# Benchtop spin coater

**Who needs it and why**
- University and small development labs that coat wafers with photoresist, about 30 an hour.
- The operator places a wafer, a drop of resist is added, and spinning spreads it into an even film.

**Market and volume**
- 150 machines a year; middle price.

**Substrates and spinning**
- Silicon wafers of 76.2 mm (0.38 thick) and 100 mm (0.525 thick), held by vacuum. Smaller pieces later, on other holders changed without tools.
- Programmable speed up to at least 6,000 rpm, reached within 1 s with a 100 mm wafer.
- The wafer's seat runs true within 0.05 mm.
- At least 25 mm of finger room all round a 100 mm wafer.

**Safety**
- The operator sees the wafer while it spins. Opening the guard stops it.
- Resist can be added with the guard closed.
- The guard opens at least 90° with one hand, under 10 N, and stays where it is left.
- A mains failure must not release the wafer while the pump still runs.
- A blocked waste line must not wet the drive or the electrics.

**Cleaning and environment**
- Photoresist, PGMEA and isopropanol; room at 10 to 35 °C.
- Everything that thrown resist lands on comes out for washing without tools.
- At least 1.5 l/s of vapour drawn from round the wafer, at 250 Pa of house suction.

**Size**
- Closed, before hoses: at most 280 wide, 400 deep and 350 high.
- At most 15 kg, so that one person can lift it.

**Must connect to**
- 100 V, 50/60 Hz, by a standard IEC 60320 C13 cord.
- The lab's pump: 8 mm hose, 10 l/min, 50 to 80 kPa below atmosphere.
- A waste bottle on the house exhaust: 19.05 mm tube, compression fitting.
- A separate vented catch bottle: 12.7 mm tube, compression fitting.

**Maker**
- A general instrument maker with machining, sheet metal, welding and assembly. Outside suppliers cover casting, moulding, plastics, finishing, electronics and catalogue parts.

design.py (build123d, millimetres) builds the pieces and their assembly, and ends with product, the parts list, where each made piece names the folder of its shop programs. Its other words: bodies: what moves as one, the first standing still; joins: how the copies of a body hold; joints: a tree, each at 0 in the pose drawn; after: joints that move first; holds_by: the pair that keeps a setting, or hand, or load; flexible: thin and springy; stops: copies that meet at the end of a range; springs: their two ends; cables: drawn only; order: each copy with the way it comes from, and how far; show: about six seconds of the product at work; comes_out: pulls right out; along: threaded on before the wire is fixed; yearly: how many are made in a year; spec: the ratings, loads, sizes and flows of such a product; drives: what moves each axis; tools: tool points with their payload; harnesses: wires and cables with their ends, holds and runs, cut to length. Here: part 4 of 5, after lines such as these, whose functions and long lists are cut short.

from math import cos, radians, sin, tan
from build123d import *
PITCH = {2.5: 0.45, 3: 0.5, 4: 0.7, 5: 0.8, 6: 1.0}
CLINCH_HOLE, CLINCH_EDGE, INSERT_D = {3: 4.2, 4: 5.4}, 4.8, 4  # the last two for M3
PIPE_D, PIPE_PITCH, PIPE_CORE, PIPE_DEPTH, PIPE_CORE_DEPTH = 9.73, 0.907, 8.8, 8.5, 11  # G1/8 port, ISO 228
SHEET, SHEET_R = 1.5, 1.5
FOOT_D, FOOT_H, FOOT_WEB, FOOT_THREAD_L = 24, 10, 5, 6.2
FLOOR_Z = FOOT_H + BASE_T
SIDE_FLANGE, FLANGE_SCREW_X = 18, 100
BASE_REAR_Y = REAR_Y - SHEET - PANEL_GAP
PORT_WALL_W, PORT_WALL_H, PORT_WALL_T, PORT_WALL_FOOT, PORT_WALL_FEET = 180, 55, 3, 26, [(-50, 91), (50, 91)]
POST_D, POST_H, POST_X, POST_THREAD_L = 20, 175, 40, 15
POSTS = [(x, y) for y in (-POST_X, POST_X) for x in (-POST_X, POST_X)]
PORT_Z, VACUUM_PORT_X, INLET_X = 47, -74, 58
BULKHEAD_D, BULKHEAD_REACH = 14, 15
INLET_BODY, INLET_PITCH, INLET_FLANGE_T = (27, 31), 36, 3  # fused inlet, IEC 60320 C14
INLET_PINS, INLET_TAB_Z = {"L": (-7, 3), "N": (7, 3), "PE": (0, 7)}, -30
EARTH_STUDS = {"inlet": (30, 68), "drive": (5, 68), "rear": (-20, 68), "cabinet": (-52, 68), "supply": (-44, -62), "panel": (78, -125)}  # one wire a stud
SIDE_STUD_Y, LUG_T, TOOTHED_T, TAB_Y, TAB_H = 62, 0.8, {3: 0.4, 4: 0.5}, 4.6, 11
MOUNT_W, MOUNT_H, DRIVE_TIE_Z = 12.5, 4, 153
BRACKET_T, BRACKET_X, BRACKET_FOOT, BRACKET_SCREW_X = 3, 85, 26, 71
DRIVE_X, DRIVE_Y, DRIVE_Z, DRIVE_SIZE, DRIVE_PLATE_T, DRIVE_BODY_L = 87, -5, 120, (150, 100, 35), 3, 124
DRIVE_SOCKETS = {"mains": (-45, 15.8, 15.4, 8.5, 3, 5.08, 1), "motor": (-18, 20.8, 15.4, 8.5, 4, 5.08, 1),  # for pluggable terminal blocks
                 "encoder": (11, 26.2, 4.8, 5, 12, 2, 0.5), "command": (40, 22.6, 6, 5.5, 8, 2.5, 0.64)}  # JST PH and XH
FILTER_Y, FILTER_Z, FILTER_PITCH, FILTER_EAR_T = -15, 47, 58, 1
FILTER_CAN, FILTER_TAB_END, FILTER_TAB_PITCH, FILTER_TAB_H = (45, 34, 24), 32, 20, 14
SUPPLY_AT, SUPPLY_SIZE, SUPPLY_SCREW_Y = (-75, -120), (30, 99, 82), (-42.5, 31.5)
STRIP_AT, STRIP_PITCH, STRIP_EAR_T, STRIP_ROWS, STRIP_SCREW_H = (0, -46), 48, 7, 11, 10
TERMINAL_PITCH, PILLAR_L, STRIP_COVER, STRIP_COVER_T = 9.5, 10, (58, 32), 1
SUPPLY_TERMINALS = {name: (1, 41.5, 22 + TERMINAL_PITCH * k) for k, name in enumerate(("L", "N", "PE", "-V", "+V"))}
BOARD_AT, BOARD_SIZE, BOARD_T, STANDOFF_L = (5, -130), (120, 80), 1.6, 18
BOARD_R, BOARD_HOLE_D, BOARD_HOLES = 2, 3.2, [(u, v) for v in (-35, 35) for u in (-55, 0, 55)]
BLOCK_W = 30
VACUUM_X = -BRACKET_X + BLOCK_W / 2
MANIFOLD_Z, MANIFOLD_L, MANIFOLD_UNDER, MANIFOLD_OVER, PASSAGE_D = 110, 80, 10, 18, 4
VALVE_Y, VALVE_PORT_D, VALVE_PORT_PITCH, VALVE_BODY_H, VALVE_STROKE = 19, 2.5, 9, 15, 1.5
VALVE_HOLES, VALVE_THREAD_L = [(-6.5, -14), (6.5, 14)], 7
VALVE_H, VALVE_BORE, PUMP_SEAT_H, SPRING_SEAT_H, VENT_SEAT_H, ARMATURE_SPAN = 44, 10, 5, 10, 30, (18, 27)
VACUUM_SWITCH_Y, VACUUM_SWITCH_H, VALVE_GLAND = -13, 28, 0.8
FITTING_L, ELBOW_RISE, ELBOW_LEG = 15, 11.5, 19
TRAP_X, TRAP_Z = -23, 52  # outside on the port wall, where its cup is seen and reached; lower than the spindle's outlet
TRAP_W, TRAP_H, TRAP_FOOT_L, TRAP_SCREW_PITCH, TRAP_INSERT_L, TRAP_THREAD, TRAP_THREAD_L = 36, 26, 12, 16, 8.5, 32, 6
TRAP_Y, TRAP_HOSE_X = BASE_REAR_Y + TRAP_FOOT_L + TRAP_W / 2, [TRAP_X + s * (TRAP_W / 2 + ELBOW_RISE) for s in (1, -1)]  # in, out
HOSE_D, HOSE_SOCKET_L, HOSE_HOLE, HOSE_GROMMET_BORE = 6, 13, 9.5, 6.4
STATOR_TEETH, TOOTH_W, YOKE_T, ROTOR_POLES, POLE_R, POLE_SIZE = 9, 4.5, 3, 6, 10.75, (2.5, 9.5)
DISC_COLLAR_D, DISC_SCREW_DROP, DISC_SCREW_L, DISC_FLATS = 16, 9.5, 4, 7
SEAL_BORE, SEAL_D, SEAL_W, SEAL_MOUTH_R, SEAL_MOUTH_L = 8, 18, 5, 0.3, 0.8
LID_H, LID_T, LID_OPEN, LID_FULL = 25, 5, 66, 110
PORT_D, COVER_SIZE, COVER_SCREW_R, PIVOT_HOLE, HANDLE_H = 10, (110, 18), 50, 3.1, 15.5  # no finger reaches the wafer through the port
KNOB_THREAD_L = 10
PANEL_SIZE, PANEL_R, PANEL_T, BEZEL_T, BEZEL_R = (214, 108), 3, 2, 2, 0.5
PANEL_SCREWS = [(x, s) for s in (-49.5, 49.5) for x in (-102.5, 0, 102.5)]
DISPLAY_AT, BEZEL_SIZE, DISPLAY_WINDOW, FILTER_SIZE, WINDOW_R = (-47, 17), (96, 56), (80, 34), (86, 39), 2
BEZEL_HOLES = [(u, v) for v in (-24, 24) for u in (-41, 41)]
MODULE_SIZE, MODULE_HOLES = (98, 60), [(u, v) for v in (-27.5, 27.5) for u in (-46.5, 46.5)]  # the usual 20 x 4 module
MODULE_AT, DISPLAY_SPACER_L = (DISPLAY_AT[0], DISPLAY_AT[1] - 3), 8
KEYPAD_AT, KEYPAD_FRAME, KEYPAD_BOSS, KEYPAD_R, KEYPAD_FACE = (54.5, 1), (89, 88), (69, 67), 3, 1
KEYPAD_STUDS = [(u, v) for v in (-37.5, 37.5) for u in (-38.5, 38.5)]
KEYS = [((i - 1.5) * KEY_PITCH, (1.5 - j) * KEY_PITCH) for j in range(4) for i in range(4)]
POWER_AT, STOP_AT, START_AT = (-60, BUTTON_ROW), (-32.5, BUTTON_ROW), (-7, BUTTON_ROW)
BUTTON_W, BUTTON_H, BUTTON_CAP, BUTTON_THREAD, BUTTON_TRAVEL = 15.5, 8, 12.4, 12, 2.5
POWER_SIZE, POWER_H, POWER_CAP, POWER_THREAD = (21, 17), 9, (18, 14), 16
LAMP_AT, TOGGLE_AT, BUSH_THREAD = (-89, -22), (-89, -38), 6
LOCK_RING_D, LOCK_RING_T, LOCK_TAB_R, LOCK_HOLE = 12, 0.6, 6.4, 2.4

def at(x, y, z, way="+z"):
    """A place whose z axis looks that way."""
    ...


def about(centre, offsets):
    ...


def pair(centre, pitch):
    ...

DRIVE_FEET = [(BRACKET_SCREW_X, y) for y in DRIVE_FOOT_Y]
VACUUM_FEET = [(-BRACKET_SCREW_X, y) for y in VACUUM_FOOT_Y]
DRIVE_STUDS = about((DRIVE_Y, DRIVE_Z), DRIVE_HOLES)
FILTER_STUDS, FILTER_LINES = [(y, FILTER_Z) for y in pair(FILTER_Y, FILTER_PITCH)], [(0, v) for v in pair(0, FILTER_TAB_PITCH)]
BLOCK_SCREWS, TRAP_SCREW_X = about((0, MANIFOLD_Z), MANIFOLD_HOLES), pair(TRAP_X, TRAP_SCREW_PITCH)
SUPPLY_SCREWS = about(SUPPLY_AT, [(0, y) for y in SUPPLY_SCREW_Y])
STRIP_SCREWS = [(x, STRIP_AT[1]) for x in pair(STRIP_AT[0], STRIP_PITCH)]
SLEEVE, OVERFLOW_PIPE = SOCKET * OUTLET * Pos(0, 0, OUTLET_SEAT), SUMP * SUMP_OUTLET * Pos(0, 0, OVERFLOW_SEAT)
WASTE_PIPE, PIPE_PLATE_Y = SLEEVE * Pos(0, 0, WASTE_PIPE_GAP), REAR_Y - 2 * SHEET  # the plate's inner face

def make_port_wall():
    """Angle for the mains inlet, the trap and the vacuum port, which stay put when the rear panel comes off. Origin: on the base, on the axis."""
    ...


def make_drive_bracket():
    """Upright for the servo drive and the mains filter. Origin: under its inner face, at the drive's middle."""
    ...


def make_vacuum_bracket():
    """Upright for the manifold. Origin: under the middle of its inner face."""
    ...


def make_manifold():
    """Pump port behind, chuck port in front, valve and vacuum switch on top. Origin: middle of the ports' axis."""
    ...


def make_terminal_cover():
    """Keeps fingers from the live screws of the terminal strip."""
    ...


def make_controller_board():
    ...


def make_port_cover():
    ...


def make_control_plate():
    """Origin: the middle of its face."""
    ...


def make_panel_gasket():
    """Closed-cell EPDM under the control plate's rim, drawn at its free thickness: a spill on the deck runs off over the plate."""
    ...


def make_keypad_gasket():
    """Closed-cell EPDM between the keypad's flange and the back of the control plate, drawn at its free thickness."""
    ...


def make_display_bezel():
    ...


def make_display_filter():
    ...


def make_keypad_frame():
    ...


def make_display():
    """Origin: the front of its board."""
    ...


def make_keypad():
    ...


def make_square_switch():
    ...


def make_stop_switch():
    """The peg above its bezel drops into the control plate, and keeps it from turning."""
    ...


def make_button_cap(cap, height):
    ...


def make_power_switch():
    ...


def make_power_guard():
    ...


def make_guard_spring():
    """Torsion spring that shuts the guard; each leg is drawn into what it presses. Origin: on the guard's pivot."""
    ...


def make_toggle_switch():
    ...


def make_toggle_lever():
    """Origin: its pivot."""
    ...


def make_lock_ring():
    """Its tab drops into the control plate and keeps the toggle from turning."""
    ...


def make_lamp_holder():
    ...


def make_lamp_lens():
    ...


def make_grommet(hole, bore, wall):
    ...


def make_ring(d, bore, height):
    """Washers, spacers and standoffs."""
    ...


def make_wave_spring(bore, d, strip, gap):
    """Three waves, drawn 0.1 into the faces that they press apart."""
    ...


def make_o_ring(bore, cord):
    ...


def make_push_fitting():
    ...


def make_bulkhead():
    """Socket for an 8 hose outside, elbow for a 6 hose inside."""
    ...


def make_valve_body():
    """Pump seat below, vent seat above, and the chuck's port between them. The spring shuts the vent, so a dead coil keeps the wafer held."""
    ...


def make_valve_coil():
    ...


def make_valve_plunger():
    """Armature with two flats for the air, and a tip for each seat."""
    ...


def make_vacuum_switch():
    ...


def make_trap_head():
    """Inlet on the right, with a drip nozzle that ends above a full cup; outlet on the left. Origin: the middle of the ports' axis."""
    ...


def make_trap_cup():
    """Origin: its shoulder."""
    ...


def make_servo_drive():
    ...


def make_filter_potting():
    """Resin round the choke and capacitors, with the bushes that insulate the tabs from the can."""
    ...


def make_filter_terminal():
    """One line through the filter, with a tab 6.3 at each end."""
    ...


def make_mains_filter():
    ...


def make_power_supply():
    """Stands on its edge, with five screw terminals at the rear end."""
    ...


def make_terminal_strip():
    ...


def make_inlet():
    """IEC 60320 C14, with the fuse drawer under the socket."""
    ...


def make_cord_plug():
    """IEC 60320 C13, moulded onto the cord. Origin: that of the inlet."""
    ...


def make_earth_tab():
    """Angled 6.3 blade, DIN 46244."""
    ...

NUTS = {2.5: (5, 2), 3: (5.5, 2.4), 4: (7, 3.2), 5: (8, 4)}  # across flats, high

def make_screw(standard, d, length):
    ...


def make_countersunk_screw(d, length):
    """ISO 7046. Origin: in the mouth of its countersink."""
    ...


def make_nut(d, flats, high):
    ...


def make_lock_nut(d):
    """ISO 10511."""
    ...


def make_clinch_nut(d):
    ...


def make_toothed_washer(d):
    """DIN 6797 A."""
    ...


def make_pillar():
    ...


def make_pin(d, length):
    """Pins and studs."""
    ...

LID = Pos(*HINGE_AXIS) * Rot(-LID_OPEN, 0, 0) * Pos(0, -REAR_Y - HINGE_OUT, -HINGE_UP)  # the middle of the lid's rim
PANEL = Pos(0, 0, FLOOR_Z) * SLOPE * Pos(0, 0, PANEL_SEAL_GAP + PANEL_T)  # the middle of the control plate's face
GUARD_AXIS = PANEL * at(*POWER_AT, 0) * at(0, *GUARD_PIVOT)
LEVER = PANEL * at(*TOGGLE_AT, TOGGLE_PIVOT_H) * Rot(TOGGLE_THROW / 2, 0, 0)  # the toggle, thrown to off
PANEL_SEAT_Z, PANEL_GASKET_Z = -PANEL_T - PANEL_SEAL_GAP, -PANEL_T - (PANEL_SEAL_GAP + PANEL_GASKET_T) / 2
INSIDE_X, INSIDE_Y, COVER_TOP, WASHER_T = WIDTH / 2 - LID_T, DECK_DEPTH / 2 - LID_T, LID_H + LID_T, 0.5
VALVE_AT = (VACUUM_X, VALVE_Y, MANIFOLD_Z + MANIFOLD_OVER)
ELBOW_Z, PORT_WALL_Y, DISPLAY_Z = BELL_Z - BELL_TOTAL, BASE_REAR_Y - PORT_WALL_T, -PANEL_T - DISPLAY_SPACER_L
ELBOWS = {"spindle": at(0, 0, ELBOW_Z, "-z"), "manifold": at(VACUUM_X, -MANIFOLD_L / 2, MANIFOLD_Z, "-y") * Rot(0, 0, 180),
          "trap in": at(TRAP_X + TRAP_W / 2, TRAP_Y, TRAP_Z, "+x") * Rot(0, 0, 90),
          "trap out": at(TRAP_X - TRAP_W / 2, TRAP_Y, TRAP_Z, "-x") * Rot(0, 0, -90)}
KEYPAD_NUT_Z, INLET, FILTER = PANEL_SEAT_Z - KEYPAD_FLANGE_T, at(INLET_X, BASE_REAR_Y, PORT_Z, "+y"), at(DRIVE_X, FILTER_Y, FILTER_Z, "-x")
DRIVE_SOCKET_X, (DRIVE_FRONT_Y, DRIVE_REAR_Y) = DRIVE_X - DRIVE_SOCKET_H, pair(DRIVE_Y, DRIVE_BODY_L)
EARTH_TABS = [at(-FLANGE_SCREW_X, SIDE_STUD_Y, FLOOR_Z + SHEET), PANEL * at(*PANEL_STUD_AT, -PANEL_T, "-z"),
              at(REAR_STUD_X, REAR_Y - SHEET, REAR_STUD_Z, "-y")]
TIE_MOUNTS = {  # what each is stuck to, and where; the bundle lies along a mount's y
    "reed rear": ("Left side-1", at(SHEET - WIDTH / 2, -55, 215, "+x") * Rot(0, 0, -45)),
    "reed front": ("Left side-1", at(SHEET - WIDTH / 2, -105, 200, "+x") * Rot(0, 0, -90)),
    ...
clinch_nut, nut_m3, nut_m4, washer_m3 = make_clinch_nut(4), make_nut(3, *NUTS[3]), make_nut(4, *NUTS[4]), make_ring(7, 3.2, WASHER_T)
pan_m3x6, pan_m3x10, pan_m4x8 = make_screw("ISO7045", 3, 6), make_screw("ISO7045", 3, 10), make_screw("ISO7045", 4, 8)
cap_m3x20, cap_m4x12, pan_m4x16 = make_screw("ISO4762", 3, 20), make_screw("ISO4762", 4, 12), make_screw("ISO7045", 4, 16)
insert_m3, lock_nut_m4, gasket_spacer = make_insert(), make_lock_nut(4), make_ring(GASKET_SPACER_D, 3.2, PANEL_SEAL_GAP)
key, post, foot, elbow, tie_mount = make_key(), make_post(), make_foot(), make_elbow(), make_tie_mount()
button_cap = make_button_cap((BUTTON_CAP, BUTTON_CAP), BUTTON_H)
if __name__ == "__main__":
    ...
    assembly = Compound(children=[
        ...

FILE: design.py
        LID * at(0, 0, LID_H) * make_port_cover(),  # Port cover-1
        LID * at(0, -COVER_SCREW_R, COVER_TOP + 2 * WASHER_T) * make_screw("ISO4762", 3, 16),  # Pivot screw-1
        LID * at(0, -COVER_SCREW_R, COVER_TOP + WASHER_T) * make_wave_spring(3.2, 5.8, 0.12, WASHER_T),  # Pivot wave washer-1
        *[LID * at(0, -COVER_SCREW_R, z) * washer_m3 for z in (COVER_TOP, LID_H - LID_T - WASHER_T)],  # Pivot washer
        LID * at(0, -COVER_SCREW_R, LID_H - LID_T - WASHER_T, "-z") * make_lock_nut(3),  # Pivot nut-1
        LID * at(0, COVER_SCREW_R, COVER_TOP + HANDLE_H) * cap_m3x20,  # Cover handle-1
        LID * at(0, COVER_SCREW_R, COVER_TOP) * washer_m3,  # Handle washer-1
        LID * at(0, COVER_SCREW_R, COVER_TOP + WASHER_T) * nut_m3,  # Handle nut-1

        PANEL * make_control_plate(),  # Control plate-1
        *[PANEL * at(x, s, 0) * make_countersunk_screw(3, 8) for x, s in PANEL_SCREWS],  # Panel screw
        PANEL * at(0, 0, PANEL_GASKET_Z) * make_panel_gasket(),  # Panel gasket-1
        *[PANEL * at(x, s, PANEL_SEAT_Z) * gasket_spacer for x, s in PANEL_SCREWS],  # Panel spacer
        *[PANEL * at(x, s, PANEL_SEAT_Z - SHEET, "-z") * make_clinch_nut(3) for x, s in PANEL_SCREWS],  # Panel clinch nut
        PANEL * at(*DISPLAY_AT, 0) * make_display_bezel(),  # Display bezel-1
        PANEL * at(*DISPLAY_AT, 0) * make_display_filter(),  # Display filter-1
        *[PANEL * at(x, s, BEZEL_T) * make_countersunk_screw(2.5, 8) for x, s in about(DISPLAY_AT, BEZEL_HOLES)],  # Bezel screw
        *[PANEL * at(x, s, -PANEL_T, "-z") * make_nut(2.5, *NUTS[2.5]) for x, s in about(DISPLAY_AT, BEZEL_HOLES)],  # Bezel nut
        PANEL * at(*MODULE_AT, DISPLAY_Z) * make_display(),  # Display-1
        *[PANEL * at(x, s, -PANEL_T, "-z") * make_pin(3, 16) for x, s in about(MODULE_AT, MODULE_HOLES)],  # Display stud
        *[PANEL * at(x, s, DISPLAY_Z) * make_ring(5, 3.2, DISPLAY_SPACER_L) for x, s in about(MODULE_AT, MODULE_HOLES)],  # Display spacer
        *[PANEL * at(x, s, DISPLAY_Z - BOARD_T, "-z") * nut_m3 for x, s in about(MODULE_AT, MODULE_HOLES)],  # Display nut
        PANEL * at(*KEYPAD_AT, 0) * make_keypad_frame(),  # Keypad frame-1
        PANEL * at(*KEYPAD_AT, 0) * make_keypad(),  # Keypad-1
        PANEL * at(*KEYPAD_AT, PANEL_GASKET_Z) * make_keypad_gasket(),  # Keypad gasket-1
        *[PANEL * at(x, s, PANEL_SEAT_Z) * gasket_spacer for x, s in about(KEYPAD_AT, KEYPAD_STUDS)],  # Keypad spacer
        *[PANEL * at(x, s, 0) * key for x, s in about(KEYPAD_AT, KEYS)],  # Key
        *[PANEL * at(x, s, 0, "-z") * make_pin(3, 12) for x, s in about(KEYPAD_AT, KEYPAD_STUDS)],  # Keypad stud
        *[PANEL * at(x, s, KEYPAD_NUT_Z, "-z") * nut_m3 for x, s in about(KEYPAD_AT, KEYPAD_STUDS)],  # Keypad nut
        PANEL * at(*POWER_AT, 0) * make_power_switch(),  # Power switch-1
        PANEL * at(*POWER_AT, 0) * make_button_cap(POWER_CAP, POWER_H),  # Power button-1
        PANEL * at(*POWER_AT, 0) * make_power_guard(),  # Power guard-1
        GUARD_AXIS * make_guard_spring(),  # Guard spring-1
        PANEL * at(*POWER_AT, -PANEL_T, "-z") * make_nut(POWER_THREAD, 19, 3),  # Power switch nut-1
        PANEL * at(*STOP_AT, 0) * make_stop_switch(),  # Stop switch-1
        PANEL * at(*STOP_AT, 0) * button_cap,  # Stop button-1
        PANEL * at(*START_AT, 0) * make_square_switch(),  # Start switch-1
        PANEL * at(*START_AT, 0) * button_cap,  # Start button-1
        *[PANEL * at(x, s, -PANEL_T, "-z") * make_nut(BUTTON_THREAD, 14, 3) for x, s in (STOP_AT, START_AT)],  # Switch nut
        PANEL * at(*TOGGLE_AT, 0) * make_toggle_switch(),  # Toggle switch-1
        LEVER * make_toggle_lever(),  # Toggle lever-1
        PANEL * at(*TOGGLE_AT, 0) * make_lock_ring(),  # Toggle washer-1
        PANEL * at(*LAMP_AT, 0) * make_lamp_holder(),  # Lamp holder-1
        PANEL * at(*LAMP_AT, 0) * make_lamp_lens(),  # Vacuum lamp-1
        *[PANEL * place * make_nut(BUSH_THREAD, 9, 2) for place in (at(*TOGGLE_AT, LOCK_RING_T), at(*LAMP_AT, -PANEL_T, "-z"))],  # Bush nut

        at(-BRACKET_X, 0, FLOOR_Z) * make_vacuum_bracket(),  # Vacuum bracket-1
        *[at(-BRACKET_X - BRACKET_T, y, z, "-x") * clinch_nut for y, z in BLOCK_SCREWS],  # Block clinch nut
        *[at(BLOCK_W - BRACKET_X, y, z, "+x") * make_screw("ISO4762", 4, 35) for y, z in BLOCK_SCREWS],  # Block screw
        at(VACUUM_X, 0, MANIFOLD_Z) * make_manifold(),  # Manifold-1
        at(*VALVE_AT) * make_valve_body(),  # Valve body-1
        at(*VALVE_AT) * make_valve_coil(),  # Valve coil-1
        at(*VALVE_AT) * make_valve_plunger(),  # Valve plunger-1
        at(*VALVE_AT) * at(0, 0, SPRING_SEAT_H) * make_ring(9.6, 8.4, ARMATURE_SPAN[0] - SPRING_SEAT_H),  # Valve spring-1
        *[at(*VALVE_AT) * at(0, y, VALVE_GLAND / 2) * make_o_ring(3, 1) for y in (0, -VALVE_PORT_PITCH)],  # Valve O-ring
        *[at(*VALVE_AT) * at(x, y, VALVE_BODY_H) * cap_m3x20 for x, y in VALVE_HOLES],  # Valve screw
        at(VACUUM_X, VACUUM_SWITCH_Y, MANIFOLD_Z + MANIFOLD_OVER) * make_vacuum_switch(),  # Vacuum switch-1
        at(VACUUM_X, MANIFOLD_L / 2, MANIFOLD_Z, "+y") * make_push_fitting(),  # Hose fitting-1
        at(TRAP_X, TRAP_Y, TRAP_Z) * make_trap_head(),  # Trap head-1
        at(TRAP_X, TRAP_Y, TRAP_Z - TRAP_H / 2) * make_trap_cup(),  # Trap cup-1
        *[at(x, PORT_WALL_Y, TRAP_Z, "-y") * make_screw("ISO7045", 4, 10) for x in TRAP_SCREW_X],  # Trap screw
        *[at(x, BASE_REAR_Y, TRAP_Z, "+y") * make_grommet(HOSE_HOLE, HOSE_GROMMET_BORE, PORT_WALL_T) for x in TRAP_HOSE_X],  # Hose grommet
        at(VACUUM_PORT_X, PORT_WALL_Y, PORT_Z, "+y") * make_bulkhead(),  # Bulkhead fitting-1
        at(VACUUM_PORT_X, BASE_REAR_Y, PORT_Z, "+y") * make_nut(BULKHEAD_D, 17, 4),  # Bulkhead nut-1

        at(DRIVE_X, DRIVE_Y, FLOOR_Z) * make_drive_bracket(),  # Drive bracket-1
        *[at(x, y, FLOOR_Z + BRACKET_T) * clinch_nut for x, y in DRIVE_FEET + VACUUM_FEET],  # Bracket clinch nut
        *[at(x, y, FOOT_H, "-z") * pan_m4x16 for x, y in DRIVE_FEET + VACUUM_FEET],  # Bracket screw
        at(0, 0, FLOOR_Z) * make_port_wall(),  # Port wall-1
        *[at(x, y, FLOOR_Z + PORT_WALL_T) * clinch_nut for x, y in PORT_WALL_FEET],  # Wall clinch nut
        *[at(x, y, FOOT_H, "-z") * pan_m4x16 for x, y in PORT_WALL_FEET],  # Wall screw
        *[at(DRIVE_X + BRACKET_T, y, z, "-x") * make_pin(4, 12) for y, z in DRIVE_STUDS + FILTER_STUDS],  # Drive stud
        at(DRIVE_X, DRIVE_Y, DRIVE_Z, "-x") * make_servo_drive(),  # Servo drive-1
        *[at(DRIVE_X - DRIVE_PLATE_T, y, z, "-x") * lock_nut_m4 for y, z in DRIVE_STUDS],  # Drive nut
        FILTER * make_mains_filter(),  # Mains filter-1
        FILTER * make_filter_potting(),  # Filter potting-1
        *[FILTER * at(u, v, 0) * make_filter_terminal() for u, v in FILTER_LINES],  # Filter terminal
        *[at(DRIVE_X - FILTER_EAR_T, y, z, "-x") * lock_nut_m4 for y, z in FILTER_STUDS],  # Filter nut
        at(*SUPPLY_AT, FLOOR_Z) * make_power_supply(),  # Power supply-1
        *[at(x, y, FOOT_H, "-z") * make_screw("ISO4762", 3, 14) for x, y in SUPPLY_SCREWS],  # Supply screw
        *[at(x, y, FOOT_H) * make_pin(3, 20) for x, y in STRIP_SCREWS],  # Strip stud
        at(*STRIP_AT, FLOOR_Z) * make_terminal_strip(),  # Terminal strip-1
        *[at(x, y, FLOOR_Z + STRIP_EAR_T) * make_pillar() for x, y in STRIP_SCREWS],  # Strip pillar
        at(*STRIP_AT, FLOOR_Z + STRIP_EAR_T + PILLAR_L) * make_terminal_cover(),  # Terminal cover-1
        *[at(x, y, FLOOR_Z + STRIP_EAR_T + PILLAR_L + STRIP_COVER_T) * pan_m3x6 for x, y in STRIP_SCREWS],  # Strip screw
        INLET * make_inlet(),  # Mains inlet-1
        INLET * make_cord_plug(),  # Cord plug-1
        *[at(x, BASE_REAR_Y + INLET_FLANGE_T, PORT_Z, "+y") * make_screw("ISO7045", 3, 10) for x in pair(INLET_X, INLET_PITCH)],  # Inlet screw
        *[at(x, PORT_WALL_Y, PORT_Z, "-y") * nut_m3 for x in pair(INLET_X, INLET_PITCH)],  # Inlet nut
        *[at(x, y, FOOT_H) * make_pin(4, 18) for x, y in EARTH_STUDS.values()],  # Earth stud
        *[at(x, y, FLOOR_Z) * make_toothed_washer(4) for x, y in EARTH_STUDS.values()],  # Earth washer
        *[at(x, y, FLOOR_Z + TOOTHED_T[4] + LUG_T) * nut_m4 for x, y in EARTH_STUDS.values()],  # Earth nut
        at(-FLANGE_SCREW_X, SIDE_STUD_Y, FLOOR_Z) * make_pin(3, 8),  # Cabinet earth stud-1
        EARTH_TABS[1] * make_pin(3, 6),  # Panel earth stud-1
        EARTH_TABS[2] * make_pin(3, 6),  # Rear earth stud-1
        *[place * make_toothed_washer(3) for place in EARTH_TABS],  # Tab washer
        *[place * at(0, 0, TOOTHED_T[3]) * make_earth_tab() for place in EARTH_TABS],  # Earth tab
        *[place * at(0, 0, TOOTHED_T[3] + LUG_T) * nut_m3 for place in EARTH_TABS],  # Tab nut
        *[place * tie_mount for _, place in TIE_MOUNTS.values()],  # Tie mount
        *[at(x, y, FOOT_H) * make_ring(CLINCH_HOLE[3], 3, STANDOFF_L) for x, y in about(BOARD_AT, BOARD_HOLES)],  # Board standoff
        at(*BOARD_AT, FOOT_H + STANDOFF_L) * make_controller_board(),  # Controller board-1
        *[at(x, y, FOOT_H + STANDOFF_L + BOARD_T) * pan_m3x6 for x, y in about(BOARD_AT, BOARD_HOLES)],  # Board screw
    ])


# ================================================================ product
def made(name, material, finish):
    return {name: {"folder": name.lower().replace(" ", "_"), "material": material, "finish": finish}}


def standard(name, *pieces, finish="stainless steel"):
    return {piece: {"bought": name, "finish": finish} for piece in pieces}


def unit(name, material, finish, grams, *threads):
    return {"bought": name, "material": material, "finish": finish, "grams": grams, **({"threads": list(threads)} if threads else {})}


def thread(male, d, pitch, start, end):
    """A thread between two points, or between two heights on the piece's z axis."""
    start, end = [list(p) if isinstance(p, tuple) else [0, 0, p] for p in (start, end)]
    return {"male": male, "d": d, "pitch": pitch, "from": start, "to": end}


def copies(name, last, first=1):
    return [f"{name}-{k}" for k in range(first, last + 1)]


def point(frame, x, y, z):
    return [round(v, 4) for v in (frame * Pos(x, y, z)).position]


def way(frame, x, y, z):
    return [round(v, 6) for v in (frame * Pos(x, y, z)).position - frame.position]


def put(what, source=None, travel=30):
    step = {"put": [what] if isinstance(what, str) else what}
    return {**step, "from": source, "travel": travel} if source else step


def group(name, *steps):
    return {"group": name, "steps": list(steps)}


def push(name, place, travel, **more):
    """The joint of a key or button, which goes into the panel."""
    return {"name": name, "type": "slide", "on": "frame", "moves": name, "at": point(PANEL, *place, 0), "axis": BEHIND_PANEL, "range": [0, travel], **more}


def hose(name, start, end, run, material="PU"):
    """A 6 x 4 hose between two fittings, each given as copy, mouth and way out."""
    ends = {key: {"on": on, "by": "fitting", "at": mouth, "out": out} for key, (on, mouth, out) in (("a", start), ("b", end))}
    return {"name": name, "after": CHASSIS_BUILT, "ends": ends, "runs": [["a", *run, "b"]],
            "cables": [{"kind": f"{material} hose 6x4", "d": HOSE_D, "from": "a", "to": "b"}]}


def elbow_mouth(name):
    return f"Elbow fitting-{list(ELBOWS).index(name) + 1}", point(ELBOWS[name], 0, ELBOW_LEG, ELBOW_RISE), way(ELBOWS[name], 0, 1, 0)


def inline(name, mate, out):
    """One half of a plug pair at which the chassis parts from a panel or the cabinet."""
    kind, place, across = INLINE_PLUGS[name]
    return {"by": kind, "mates": mate, "at": place, "out": out, "row": across}


def lead(on, place, out):
    return {"on": on, "by": "lead", "at": place, "out": out}


def drive_plug(socket, kind):
    mouth = [DRIVE_SOCKET_X, DRIVE_Y - DRIVE_SOCKETS[socket][0], DRIVE_Z + DRIVE_SIZE[1] / 2]
    return {"on": "Servo drive-1", "by": kind, "at": mouth, "out": ABOVE, "row": BACK}


def board_plug(ref, **more):
    return {"board": "Controller board-1", "ref": ref, **more}


def terminals(on, by, out, pins, **more):
    """Single wire ends, each on its own tab or screw."""
    middle = [round(sum(axis) / len(pins), 4) for axis in zip(*pins.values())]
    return {"on": on, "by": by, "at": middle, "out": out, **({"pins": pins} if len(pins) > 1 else {}), **more}


def behind_panel(on, by, place, tabs, depth):
    return terminals(on, by, BEHIND_PANEL, {pin: point(PANEL, place[0] + u, place[1] + v, -depth) for pin, (u, v) in tabs.items()})


def inlet_tabs(*poles):
    tabs = {pole: point(INLET, *INLET_PINS[pole], INLET_TAB_Z + SPADE_GRIP) for pole in poles}
    return terminals("Mains inlet-1", "spade 4.8", FRONT, tabs, after=CHASSIS_BUILT)


def filter_tabs(side):
    y = FILTER_Y + side[1] * (FILTER_TAB_END - SPADE_GRIP)
    return terminals("Filter potting-1", "spade 6.3", side, {pole: [FILTER_X, y, FILTER_POLES[pole]] for pole in "LN"})


def strip_screws(side, first):
    """Live and neutral on two neighbouring ways of one row."""
    (x, y), z = STRIP_AT, FLOOR_Z + STRIP_SCREW_H
    return terminals("Terminal strip-1", "fork", side, {pole: [x + TERMINAL_PITCH * (k - 2.5), y + side[1] * STRIP_ROWS / 2, z]
                                                        for k, pole in enumerate("LN", first)}, row=ABOVE)


def supply_screws(*names):
    return terminals("Power supply-1", "fork", BACK, {name: point(at(*SUPPLY_AT, FLOOR_Z), *SUPPLY_TERMINALS[name]) for name in names}, row=RIGHT)


def earth_ring(stud, out):
    return terminals(f"Earth stud-{list(EARTH_STUDS).index(stud) + 1}", "ring M4", out, {"PE": [*EARTH_STUDS[stud], FLOOR_Z + TOOTHED_T[4]]}, row=ABOVE)


def earth_tab(k, **more):
    place = EARTH_TABS[k - 1]
    return terminals(f"Earth tab-{k}", "spade 6.3", way(place, 0, 0, 1), {"PE": point(place, 0, TAB_Y, TAB_H - SPADE_GRIP)}, **more)


def link(name, a, b, run, wires, cover=None, after=None):
    """A harness of one run; wires: net, pin at a, pin at b, size and colour, amps."""
    via = ["a", *run, "b"]
    return {"name": name, "after": after or CHASSIS_BUILT, "ends": {"a": a, "b": b}, "runs": [{"via": via, "cover": cover} if cover else via],
            "wires": [[net, f"a.{start}", f"b.{end}", *rest] for net, start, end, *rest in wires]}


def earth_link(name, a, b, *run):
    return link(name, a, b, run, [("PE", 1, 1, EARTH)])


def sleeved(*via):
    return {"via": list(via), "cover": "sleeve"}


def mounts_on(*hosts):
    return [f"Tie mount-{k}" for k, (host, _) in enumerate(TIE_MOUNTS.values(), 1) if host in hosts]


def mount_tie(name, bundle_d, **more):
    k, place = list(TIE_MOUNTS).index(name) + 1, TIE_MOUNTS[name][1]
    return {"tie": f"Tie mount-{k}", "at": point(place, 0, 0, MOUNT_H + bundle_d / 2), "along": way(place, 0, 1, 0), **more}


def panel_fork(x, s, depth):
    return {"at": point(PANEL, x, s, -depth), "along": RIGHT}


def post_tie(post, side, z, along, bundle_d):
    """A cable tie that holds a bundle against one side of a post."""
    (x, y), reach = POSTS[post - 1], (POST_D + bundle_d) / 2
    return {"tie": f"Post-{post}", "at": [x + side[0] * reach, y + side[1] * reach, z], "along": along}


ABOVE, BELOW, LEFT, RIGHT, FRONT, BACK = [0, 0, 1], [0, 0, -1], [-1, 0, 0], [1, 0, 0], [0, -1, 0], [0, 1, 0]
BEFORE_PANEL, BEHIND_PANEL = way(PANEL, 0, 0, 1), way(PANEL, 0, 0, -1)
OVER_LID, UNDER_LID, BEHIND_LID = way(LID, 0, 0, 1), way(LID, 0, 0, -1), way(LID, 0, 1, 0)
DOWN_PIPE, DOWN_OVERFLOW = way(WASTE_PIPE, 0, 0, 1), way(OVERFLOW_PIPE, 0, 0, 1)
STAINLESS, ALUMINIUM, SHEET_ALUMINIUM, POLISHED = "stainless steel 304", "aluminium 6061-T6", "aluminium 5052-H32", "polished stainless steel"
CLEAR_SHEET, TINTED = "PVC", "clear #a6a4e4"
MOTOR = "frameless AC servo motor 100 V 100 W, 0.14 N m at 7000 rpm, stator 50 x 36"
ENCODER = "hollow-shaft kit encoder 1000 lines with index and U, V, W commutation tracks for 6 poles, 5 V, aluminium set-screw hub 8"
HINGE = "torque hinge 38 mm, 0.4 N m, 110 degree stop"
KEYPAD = "matrix keypad switch 4 x 4, 15.24 pitch, on a one-piece rubber dome mat, 24 V 20 mA"
POWER = "illuminated latching push switch 16 mm with guard, two-pole 250 V 5 A, 100 V lamp across its switched side"
STOP, START = "push switch 12 mm square, red, NC 24 V 1 A", "push switch 12 mm square, green, NO 24 V 1 A"
TOGGLE, LAMP = "miniature toggle switch SPDT 24 V 3 A", "panel lamp 6 mm, green LED 24 V 10 mA"
VALVE = "3-port solenoid valve for vacuum, normally open, 24 V 2.5 W continuous, spring return, EPDM seats"
TRAP = "vacuum liquid trap G1/8 with clear 15 ml cup and its seal, M4 inserts in its foot"
SERVO_DRIVE = ("servo drive 100 V AC for 100 W, with RS-422 pulse input, encoder and commutation inputs, enable input, "
               "alarm and zero-speed outputs, and dynamic brake")
ROTARY_SEAL = "rotary shaft lip seal 8 x 18 x 5, filled PTFE, with garter spring"
FAN, MAINS_FILTER = "fan 60 x 15 with brushless motor, 24 V 1.5 W", "mains filter 250 V 3 A"
PIPE_THREAD = thread(True, PIPE_D, PIPE_PITCH, 0, -6)
TOP_RPM = 7000
BASE_CLINCH_PARTS = copies("Earth stud", len(EARTH_STUDS)) + copies("Board standoff", len(BOARD_HOLES)) + copies("Strip stud", 2)
CHASSIS_BUILT, PANEL_BUILT, CABINET_ON = "Bracket screw-1", "Bush nut-1", "Base screw-1"
LIVE, NEUTRAL, EARTH = "0.75 mm2 brown", "0.75 mm2 blue", "0.75 mm2 green-yellow"
COLOURS = ("brown", "red", "orange", "yellow", "green", "blue", "violet", "grey")
FILTER_X, FILTER_POLES = DRIVE_X - FILTER_TAB_H, dict(zip("NL", pair(FILTER_Z, FILTER_TAB_PITCH)))
SPADE_GRIP, PANEL_LIFT = 6, 100  # the control panel's leads let it be held so far off while it is plugged in
INLINE_PLUGS = {"fan": ("JST SM 2", [-12, 72, 117], BACK), "power": ("Mini-Fit 2x2", [-80, -95, 138], RIGHT),
                "lid": ("JST SM 3", [-101, -150, 145], BACK), "panel": ("JST SM 5", [10, -112, 150], RIGHT)}
PANEL_COLOURS = ("red", "orange", "white", "violet", "grey")

product = {
    "name": "Benchtop spin coater",
    "yearly": 150,
    "pieces": {
        **made("Cabinet wrap", STAINLESS, POLISHED), **made("Left side", STAINLESS, POLISHED), **made("Right side", STAINLESS, POLISHED),
        **made("Hinge bar", STAINLESS, "stainless steel"), **made("Rear panel", STAINLESS, POLISHED),
        **made("Base", ALUMINIUM, "aluminium"), **made("Port wall", SHEET_ALUMINIUM, "aluminium"),
        **made("Drive bracket", SHEET_ALUMINIUM, "aluminium"), **made("Vacuum bracket", SHEET_ALUMINIUM, "aluminium"),
        **made("Post", ALUMINIUM, "aluminium"), **made("Motor plate", ALUMINIUM, "aluminium"), **made("Manifold", ALUMINIUM, "aluminium"),
        **made("Motor housing", ALUMINIUM, "aluminium"), **made("Top cap", ALUMINIUM, "aluminium"), **made("Bottom cap", ALUMINIUM, "aluminium"),
        **made("Vacuum cap", ALUMINIUM, "aluminium"), **made("Shaft", "stainless steel 420", "stainless steel"),
        **made("Guard cup", "acetal (POM)", "black plastic"), **made("Hub", ALUMINIUM, "black anodised"),
        **made("Chuck", ALUMINIUM, "anodised aluminium"), **made("Bearing retainer", STAINLESS, "stainless steel"),
        **made("Bowl", STAINLESS, POLISHED), **made("Bowl spout", STAINLESS, POLISHED), **made("Bowl collar", STAINLESS, POLISHED),
        **made("Splash ring", STAINLESS, POLISHED), **made("Waste socket", STAINLESS, "stainless steel"), **made("Waste pipe", STAINLESS, "stainless steel"),
        **made("Well", STAINLESS, POLISHED), **made("Well gasket", "foam", "black foam"), **made("Pipe plate", STAINLESS, POLISHED),
        **made("Waste sleeve", STAINLESS, "stainless steel"), **made("Pipe flange", STAINLESS, "stainless steel"),
        **made("Overflow socket", STAINLESS, "stainless steel"), **made("Overflow pipe", STAINLESS, "stainless steel"),
        **made("Balance ring", "brass C360", "brass"), **made("Panel gasket", "foam", "grey foam"), **made("Keypad gasket", "foam", "black foam"),
        **made("Lid top", CLEAR_SHEET, TINTED), **made("Lid front wall", CLEAR_SHEET, TINTED), **made("Lid rear wall", CLEAR_SHEET, TINTED),
        **made("Lid left wall", CLEAR_SHEET, TINTED), **made("Lid right wall", CLEAR_SHEET, TINTED), **made("Port cover", CLEAR_SHEET, TINTED),
        **made("Control plate", SHEET_ALUMINIUM, "anodised aluminium"), **made("Display bezel", SHEET_ALUMINIUM, "black anodised"),
        **made("Keypad frame", SHEET_ALUMINIUM, "black anodised"), **made("Display filter", "glass", "clear #221a20"),
        **made("Controller board", "FR4", "green plastic"), **made("Terminal cover", "PC V0", "clear"),

        "Motor stator": unit(MOTOR, "electrical steel M270-35A", "steel", 220),
        "Motor winding": unit(MOTOR, "copper winding", "copper", 110),
        "Motor rotor": unit(MOTOR, "electrical steel M270-35A", "steel", 98),
        "Rotor magnet": unit(MOTOR, "magnet NdFeB", "chrome", 7),
        "Bearing inner ring": {"bought": "BEARING 6001"},
        "Bearing outer ring": {"bought": "BEARING 6001"},
        "Shaft circlip": {**unit("circlip DIN 471 for a 12 shaft", "stainless spring steel 301", "stainless steel", 0.5), "flexible": True},
        "Lead bush": unit("barbed grommet sleeve for an 8 hole, bore 4", "rubber EPDM", "black rubber", 0.5),
        "Wave spring": {**unit("wave spring washer 22.6 x 27.4 x 0.3, free height 2.5, 40 N", "spring steel", "blackened steel", 0.5), "flexible": True},
        "Pivot wave washer": {**unit("wave spring washer 3.2 x 5.8 x 0.12, free height 0.7, 25 N", "stainless spring steel 301", "stainless steel", 0.02),
                              "flexible": True},
        "Encoder case": unit(ENCODER, "PBT-GF30", "black plastic", 12),
        "Encoder hub": unit(ENCODER, ALUMINIUM, "aluminium", 3.2,
                            *[thread(False, 3, PITCH[3], *[(s * d / 2, 0, DISC_SCREW_DROP) for d in (DISC_COLLAR_D, SEAL_BORE)]) for s in (1, -1)]),
        "Encoder disc": unit(ENCODER, "PC", "grey plastic", 0.5),
        "Rotary seal": {**unit(ROTARY_SEAL, "PTFE", "dark grey plastic", 1.3), "flexible": True},

        "Seal garter": unit(ROTARY_SEAL, "stainless spring steel 301", "stainless steel", 0.15),
        "Feather key": unit("parallel key DIN 6885 A 3 x 3 x 32", "steel C45", "steel", 2.2),
        "Drive pin": unit("grooved pin ISO 8745 2.5 x 10", STAINLESS, "stainless steel", 0.4),
        "Nose O-ring": unit("ORING 5.5x1.5", "rubber FFKM", "black rubber", 0.08),
        "Pipe O-ring": unit("ORING 17x1.5", "rubber EPDM", "black rubber", 0.12),
        "Pipe screw": unit("knurled thumb screw M4 x 8, head 10 x 8", STAINLESS, "stainless steel", 5.6, thread(True, 4, PITCH[4], 0, -8)),
        "Spout V-ring": unit("V-ring V-18A, axial lip seal for a shaft of 17.5 to 19", "rubber EPDM", "black rubber", 0.9),
        "Valve O-ring": unit("ORING 3x1", "rubber EPDM", "black rubber", 0.012),
        "Hose grommet": unit("grommet for a 9.5 hole in a wall of 3, bore 6.4", "rubber EPDM", "black rubber", 0.8),
        "Panel screw": unit("countersunk screw ISO 7046 M3x8", STAINLESS, "stainless steel", 0.5, thread(True, 3, PITCH[3], -1.5, -7.85)),
        **dict.fromkeys(("Panel spacer", "Keypad spacer"), unit("spacer 4.5 x 3.2 x 1", STAINLESS, "stainless steel", 0.06)),
        "Bezel screw": unit("countersunk screw ISO 7046 M2.5x8", STAINLESS, "blackened steel", 0.35, thread(True, 2.5, PITCH[2.5], -1.25, -7.75)),
        "Toggle washer": unit("locking washer with tab, for a 6 bush", "steel DC01", "chrome", 0.4),
        "Filter mat": unit("open-cell dust filter mat 57 x 3.5, 45 ppi", "foam", "dark grey foam", 0.3),
        "Mat guard": unit("grille 64 x 64 for a dust filter mat", "ABS V0", "black plastic", 9),
        "Hinge fork": unit(HINGE, "acetal (POM)", "black plastic", 11),
        "Hinge knuckle": unit(HINGE, "acetal (POM)", "black plastic", 6),
        "Knob": unit("mushroom knob 18 with M5 x 10 stainless stud", "bakelite", "black plastic", 5, thread(True, 5, PITCH[5], 0, -KNOB_THREAD_L)),
        "Lid magnet": unit("actuator magnet for a door switch", "ABS", "black plastic", 10),
        "Lid switch": unit("magnetic reed door switch 24 V 0.5 A with lead", "ABS", "black plastic", 9),
        "Grommet": unit("grommet for a 9 hole, bore 4", "rubber EPDM", "black rubber", 0.8),
        "Foot": unit("rubber foot 24 x 10 with steel washer", "rubber NBR", "black rubber", 6),
        "Display": unit("character display 20 x 4, vacuum fluorescent, 5 V 2 W", "FR4", "dark green plastic", 60),
        "Display spacer": unit("spacer 5 x 3.2 x 8", "PA6", "white plastic", 0.1),
        "Keypad": unit(KEYPAD, "ABS", "#1c1d20 plastic", 45),
        "Key": unit(KEYPAD, "ABS", "white plastic", 0.6),
        "Power switch": unit(POWER, "PBT-GF30 V0", "black plastic", 10, thread(True, POWER_THREAD, 1, 0, -12)),
        "Power button": unit(POWER, "PC", "#5fd88a plastic", 1),
        "Power guard": unit(POWER, "PC", "clear", 0.8),
        "Guard spring": {**unit(POWER, "stainless spring steel 301", "stainless steel", 0.15), "flexible": True},
        "Stop switch": unit(STOP, "PBT-GF30 V0", "black plastic", 5, thread(True, BUTTON_THREAD, 1, 0, -12)),
        "Stop button": unit(STOP, "PC", "#e8301e plastic", 0.7),
        "Start switch": unit(START, "PBT-GF30 V0", "black plastic", 5, thread(True, BUTTON_THREAD, 1, 0, -12)),
        "Start button": unit(START, "PC", "#2fbf4f plastic", 0.7),
        "Toggle switch": unit(TOGGLE, "brass C360", "chrome", 4, thread(True, BUSH_THREAD, 0.75, 5.5, -PANEL_T)),
        "Toggle lever": unit(TOGGLE, "brass C360", "chrome", 0.7),
        "Lamp holder": unit(LAMP, "brass C360", "chrome", 2.5, thread(True, BUSH_THREAD, 0.75, 0, -10)),
        "Vacuum lamp": unit(LAMP, "PC", "#146b4a plastic", 0.1),
        "Power switch nut": unit("panel nut M16 x 1", "brass C360", "chrome", 2.5, thread(False, POWER_THREAD, 1, 0, 3)),
        "Switch nut": unit("panel nut M12 x 1", "brass C360", "chrome", 1.4, thread(False, BUTTON_THREAD, 1, 0, 3)),
        "Bush nut": unit("panel nut M6 x 0.75", "brass C360", "chrome", 0.7, thread(False, BUSH_THREAD, 0.75, 0, 2)),
        "Valve body": unit(VALVE, "PPS-GF40", "dark grey plastic", 45),
        "Valve coil": unit(VALVE, "copper winding", "copper", 22),
        "Valve plunger": unit(VALVE, "stainless steel 430", "stainless steel", 6),
        "Valve spring": unit(VALVE, STAINLESS, "stainless steel", 0.3),
        "Vacuum switch": unit("diaphragm vacuum switch G1/8, -40 kPa, 24 V 1 A, with leads", "PPS-GF40", "grey plastic", 35, PIPE_THREAD),
        "Trap head": unit(TRAP, "PP", "light grey plastic", 32, thread(False, TRAP_THREAD, 1.5, -TRAP_H / 2, TRAP_THREAD_L - TRAP_H / 2),
                          *[thread(False, PIPE_D, PIPE_PITCH, (s * TRAP_W / 2, 0, 0), (s * (TRAP_W / 2 - PIPE_DEPTH), 0, 0)) for s in (1, -1)],
                          *[thread(False, 4, PITCH[4], (x, BASE_REAR_Y - TRAP_Y, 0), (x, BASE_REAR_Y - TRAP_Y + TRAP_INSERT_L, 0))
                            for x in pair(0, TRAP_SCREW_PITCH)]),
        "Trap cup": unit(TRAP, "PP", "clear", 10, thread(True, TRAP_THREAD, 1.5, 0, TRAP_THREAD_L)),
        "Hose fitting": unit("push-in fitting G1/8 for 6 hose, with sealing ring", STAINLESS, "stainless steel", 11, PIPE_THREAD),
        "Elbow fitting": unit("push-in swivel elbow G1/8 for 6 hose, with sealing ring", STAINLESS, "stainless steel", 18, PIPE_THREAD),
        "Bulkhead fitting": unit("push-in bulkhead elbow M14 x 1, 8 to 6 hose", STAINLESS, "stainless steel", 30, thread(True, BULKHEAD_D, 1, 0, 12)),
        "Bulkhead nut": unit("panel nut M14 x 1", STAINLESS, "stainless steel", 3, thread(False, BULKHEAD_D, 1, 0, 4)),
        "Servo drive": unit(SERVO_DRIVE, ALUMINIUM, "dark grey paint", 550),
        "Mains filter": unit(MAINS_FILTER, "steel DC01", "zinc steel", 35),
        "Filter potting": unit(MAINS_FILTER, "cast epoxy", "black plastic", 35),
        "Filter terminal": unit(MAINS_FILTER, "brass C260", "zinc steel", 2.7),
        "Power supply": unit("enclosed power supply 100 V AC to 24 V 35 W", SHEET_ALUMINIUM, "aluminium", 230,
                             *[thread(False, 3, PITCH[3], (0, y, 0), (0, y, 5)) for y in SUPPLY_SCREW_Y]),
        "Terminal strip": unit("barrier terminal strip 4-way 250 V 15 A, ways 1-3 and 2-4 bridged", "PBT-GF30 V0", "black plastic", 28),
        "Mains inlet": unit("IEC 60320 C14 inlet with fuse T 3.15 A 250 V", "PA6-GF30 V0", "black plastic", 22),
        "Cord plug": unit("IEC 60320 C13 plug of the mains cord, 125 V 7 A", "PVC", "black plastic", 25),
        "Strip pillar": unit("hexagon pillar M3 x 10, tapped through", "brass C360", "chrome", 1.7, thread(False, 3, PITCH[3], 0, PILLAR_L)),
        **dict.fromkeys(("Earth washer", "Housing earth washer"), unit("toothed lock washer DIN 6797 A 4.2", STAINLESS, "stainless steel", 0.1)),
        "Tab washer": unit("toothed lock washer DIN 6797 A 3.2", STAINLESS, "stainless steel", 0.05),
        "Panel earth stud": unit("weld stud ISO 13918 PT M3 x 6, AlMg3", SHEET_ALUMINIUM, "aluminium", 0.1, thread(True, 3, PITCH[3], 0, 6)),
        "Rear earth stud": unit("weld stud ISO 13918 PT M3 x 6, A2", STAINLESS, "stainless steel", 0.3, thread(True, 3, PITCH[3], 0, 6)),
        "Display stud": unit("weld stud ISO 13918 PT M3 x 16, AlMg3", SHEET_ALUMINIUM, "aluminium", 0.3, thread(True, 3, PITCH[3], 0, 16)),
        "Earth tab": unit("angled earth tab terminal 6.3 for M3, tinned", "brass C260", "zinc steel", 0.7),
        "Tie mount": unit("self-adhesive cable tie mount 12.5", "PA6", "white plastic", 0.3),
        "Fan frame": unit(FAN, "PBT-GF30 V0", "black plastic", 28),
        "Fan rotor": unit(FAN, "PBT-GF30 V0", "black plastic", 14),

        **standard("ISO7045 M4x8", "Rear screw"), **standard("ISO7045 M4x10", "Foot screw", "Trap screw"),
        **standard("ISO4762 M3x12", "Guard cup screw"), **standard("ISO7045 M4x16", "Base screw", "Bracket screw", "Wall screw"),
        **standard("ISO7045 M4x6", "Housing earth screw"), **standard("ISO7045 M4x30", "Fan screw"),
        **standard("ISO7045 M3x6", "Board screw", "Strip screw"), **standard("ISO4762 M3x14", "Supply screw"),
        **standard("ISO7045 M3x10", "Fork screw", "Knuckle screw", "Inlet screw"),
        **standard("ISO7045 M3x8", "Magnet screw"), **standard("ISO7045 M3x12", "Lid switch screw"),
        **standard("ISO4762 M6x20", "Post screw", "Plate screw"),
        **standard("ISO4762 M4x12", "Top cap screw", "Bottom cap screw"), **standard("ISO4762 M4x16", "Spindle screw"),
        **standard("ISO4762 M4x35", "Block screw"), **standard("ISO4762 M3x30", "Vacuum cap screw"), **standard("ISO4762 M3x16", "Pivot screw"),
        **standard("ISO4762 M3x20", "Valve screw", "Cover handle"), **standard("ISO4762 M2.5x8", "Encoder screw"),
        **standard("STUD M3x12", "Keypad stud"), **standard("ISO4026 M4x10", "Stator set screw"),
        **standard("ISO7380 M3x8", "Retainer screw"), **standard("ISO4026 M3x10", "Hub set screw"),
        **standard("ISO4026 M3x4", "Encoder set screw"), **standard("ISO7089 M2.5", "Encoder washer"), **standard("STANDOFF M4x16", "Pipe standoff"),
        **standard("ISO4032 M3", "Lid switch nut", "Handle nut", "Keypad nut", "Display nut", "Tab nut", "Inlet nut"), **standard("ISO4032 M2.5", "Bezel nut"),
        **standard("ISO4032 M4", "Earth nut"), **standard("ISO10511 M3", "Pivot nut"), **standard("ISO10511 M4", "Fan nut", "Drive nut", "Filter nut"),
        **standard("ISO7089 M3", "Pivot washer", "Handle washer", "Guard cup washer"),
        **standard("ISO7089 M5", "Knob washer"), **standard("DIN1587 M5", "Knob nut"),
        **standard("CLINCH M4", *[f"{use} clinch nut" for use in ("Base", "Rear", "Block", "Bracket", "Wall")]),
        **standard("CLINCH M3", "Panel clinch nut"), **standard("STANDOFF M3x18", "Board standoff"), **standard("STUD M4x12", "Drive stud"),
        **standard("STUD M4x18", "Earth stud"), **standard("STUD M3x8", "Cabinet earth stud"), **standard("STUD M3x20", "Strip stud"),
        **standard("INSERT M3x5", "Hinge insert", "Magnet insert", "Handle insert", finish="brass"),
    },
    "bodies": {
        "frame": ["Base-1"],
        "spindle": ["Shaft-1", "Motor rotor-1", *copies("Bearing inner ring", 2), "Encoder disc-1", "Hub-1", *copies("Hub set screw", 2),
                    *copies("Rotor magnet", ROTOR_POLES), *copies("Drive pin", 2), "Nose O-ring-1", "Shaft circlip-1", "Feather key-1",
                    *copies("Balance ring", 2), "Encoder hub-1", *copies("Encoder set screw", 2)],
        "chuck": ["Chuck-1"],
        "bowl": ["Bowl-1", "Bowl collar-1", "Bowl spout-1", "Spout V-ring-1"],
        "splash ring": ["Splash ring-1"],
        "lid": ["Lid top-1", "Lid front wall-1", "Lid rear wall-1", "Lid left wall-1", "Lid right wall-1", *copies("Hinge knuckle", 2),
                *copies("Knuckle screw", 4), "Knob-1", "Knob washer-1", "Knob nut-1", "Lid magnet-1", *copies("Magnet screw", 2),
                *copies("Hinge insert", 4), *copies("Magnet insert", 2), "Pivot screw-1", "Pivot wave washer-1", *copies("Pivot washer", 2), "Pivot nut-1"],
        "port cover": ["Port cover-1", "Cover handle-1", "Handle insert-1", "Handle washer-1", "Handle nut-1"],
        "valve": ["Valve plunger-1"],
        "fan": ["Fan rotor-1"],
        "power guard": ["Power guard-1"],
        "power button": ["Power button-1"],
        "stop button": ["Stop button-1"],
        "start button": ["Start button-1"],
        "vacuum toggle": ["Toggle lever-1"],
        **{f"key {k}": [f"Key-{k}"] for k in range(1, len(KEYS) + 1)},
    },
    "joins": [
        # TIG seams, ground and polished
        ["Left side-1", "Cabinet wrap-1", "weld"], ["Right side-1", "Cabinet wrap-1", "weld"],
        # TIG without filler, all round and dressed flush
        ["Bowl spout-1", "Bowl-1", "weld"], ["Bowl collar-1", "Bowl-1", "weld"],
        ["Overflow socket-1", "Well-1", "weld"], ["Well-1", "Cabinet wrap-1", "weld"],
        # TIG fillet all round
        ["Waste socket-1", "Well-1", "weld"], ["Waste sleeve-1", "Waste socket-1", "weld"], ["Waste sleeve-1", "Pipe plate-1", "weld"],
        ["Overflow pipe-1", "Overflow socket-1", "weld"], ["Overflow pipe-1", "Pipe plate-1", "weld"], ["Pipe flange-1", "Waste pipe-1", "weld"],
        # TIG fillet along the lap
        ["Pipe plate-1", "Cabinet wrap-1", "weld"],
        # TIG fillets inside, stitched along the hinge strip
        *[["Hinge bar-1", sheet, "weld"] for sheet in ("Cabinet wrap-1", "Left side-1", "Right side-1")],
        # capacitor discharge, which leaves no mark on the face
        *[[stud, "Control plate-1", "weld"] for stud in ("Panel earth stud-1", *copies("Display stud", 4))], ["Rear earth stud-1", "Rear panel-1", "weld"],
        # solvent cement
        *[[f"Lid {side} wall-1", "Lid top-1", "glue"] for side in ("front", "rear", "left", "right")],
        *[[f"Lid {side} wall-1", f"Lid {end} wall-1", "glue"] for side in ("left", "right") for end in ("front", "rear")],
        # transfer tape, unbroken round each window
        ["Display filter-1", "Display bezel-1", "glue"], ["Display bezel-1", "Control plate-1", "glue"], ["Keypad frame-1", "Control plate-1", "glue"],
        *[[f"Tie mount-{k}", host, "glue"] for k, (host, _) in enumerate(TIE_MOUNTS.values(), 1)],
        # retaining compound, each against a shoulder
        ["Motor stator-1", "Motor housing-1", "glue"], *[[part, "Shaft-1", "glue"] for part in ("Motor rotor-1", *copies("Balance ring", 2))],
        # the upper bearing locates the shaft; the lower one floats on the wave spring
        ["Bearing outer ring-2", "Top cap-1", "press"],
        *[[ring, "Shaft-1", "press"] for ring in copies("Bearing inner ring", 2)],
        ["Spout V-ring-1", "Bowl spout-1", "press"],
        ["Rotary seal-1", "Vacuum cap-1", "press"], ["Lead bush-1", "Motor housing-1", "press"], ["Vacuum lamp-1", "Lamp holder-1", "press"],
        # the fit keeps the hub square; its set screws carry the torque
        ["Hub-1", "Shaft-1", "press"], *[[pin, "Hub-1", "press"] for pin in copies("Drive pin", 2)],
        ["Cord plug-1", "Mains inlet-1", "press"],  # only its contacts grip, and it pulls out by hand
        *[[insert, "Lid rear wall-1", "press"] for insert in copies("Hinge insert", 4)],
        *[[insert, "Lid left wall-1", "press"] for insert in copies("Magnet insert", 2)], ["Handle insert-1", "Port cover-1", "press"],
        # clinch parts; those in stainless sheet are of the hardened kind
        *[[nut, "Cabinet wrap-1", "press"] for nut in copies("Panel clinch nut", len(PANEL_SCREWS))],
        *[[nut, "Port wall-1", "press"] for nut in copies("Wall clinch nut", 2)],
        *[[standoff, "Pipe plate-1", "press"] for standoff in copies("Pipe standoff", 2)],
        *[[part, "Base-1", "press"] for part in BASE_CLINCH_PARTS], ["Cabinet earth stud-1", "Left side-1", "press"],
        *[[nut, "Left side-1", "press"] for nut in copies("Base clinch nut", 3) + copies("Rear clinch nut", 3)],
        *[[nut, "Right side-1", "press"] for nut in copies("Base clinch nut", 6, 4) + copies("Rear clinch nut", 6, 4)],
        *[[part, "Drive bracket-1", "press"] for part in copies("Drive stud", 6) + copies("Bracket clinch nut", 2)],
        *[[nut, "Vacuum bracket-1", "press"] for nut in copies("Block clinch nut", 2) + copies("Bracket clinch nut", 4, 3)],
        *[[stud, "Control plate-1", "press"] for stud in copies("Keypad stud", 4)],
    ],
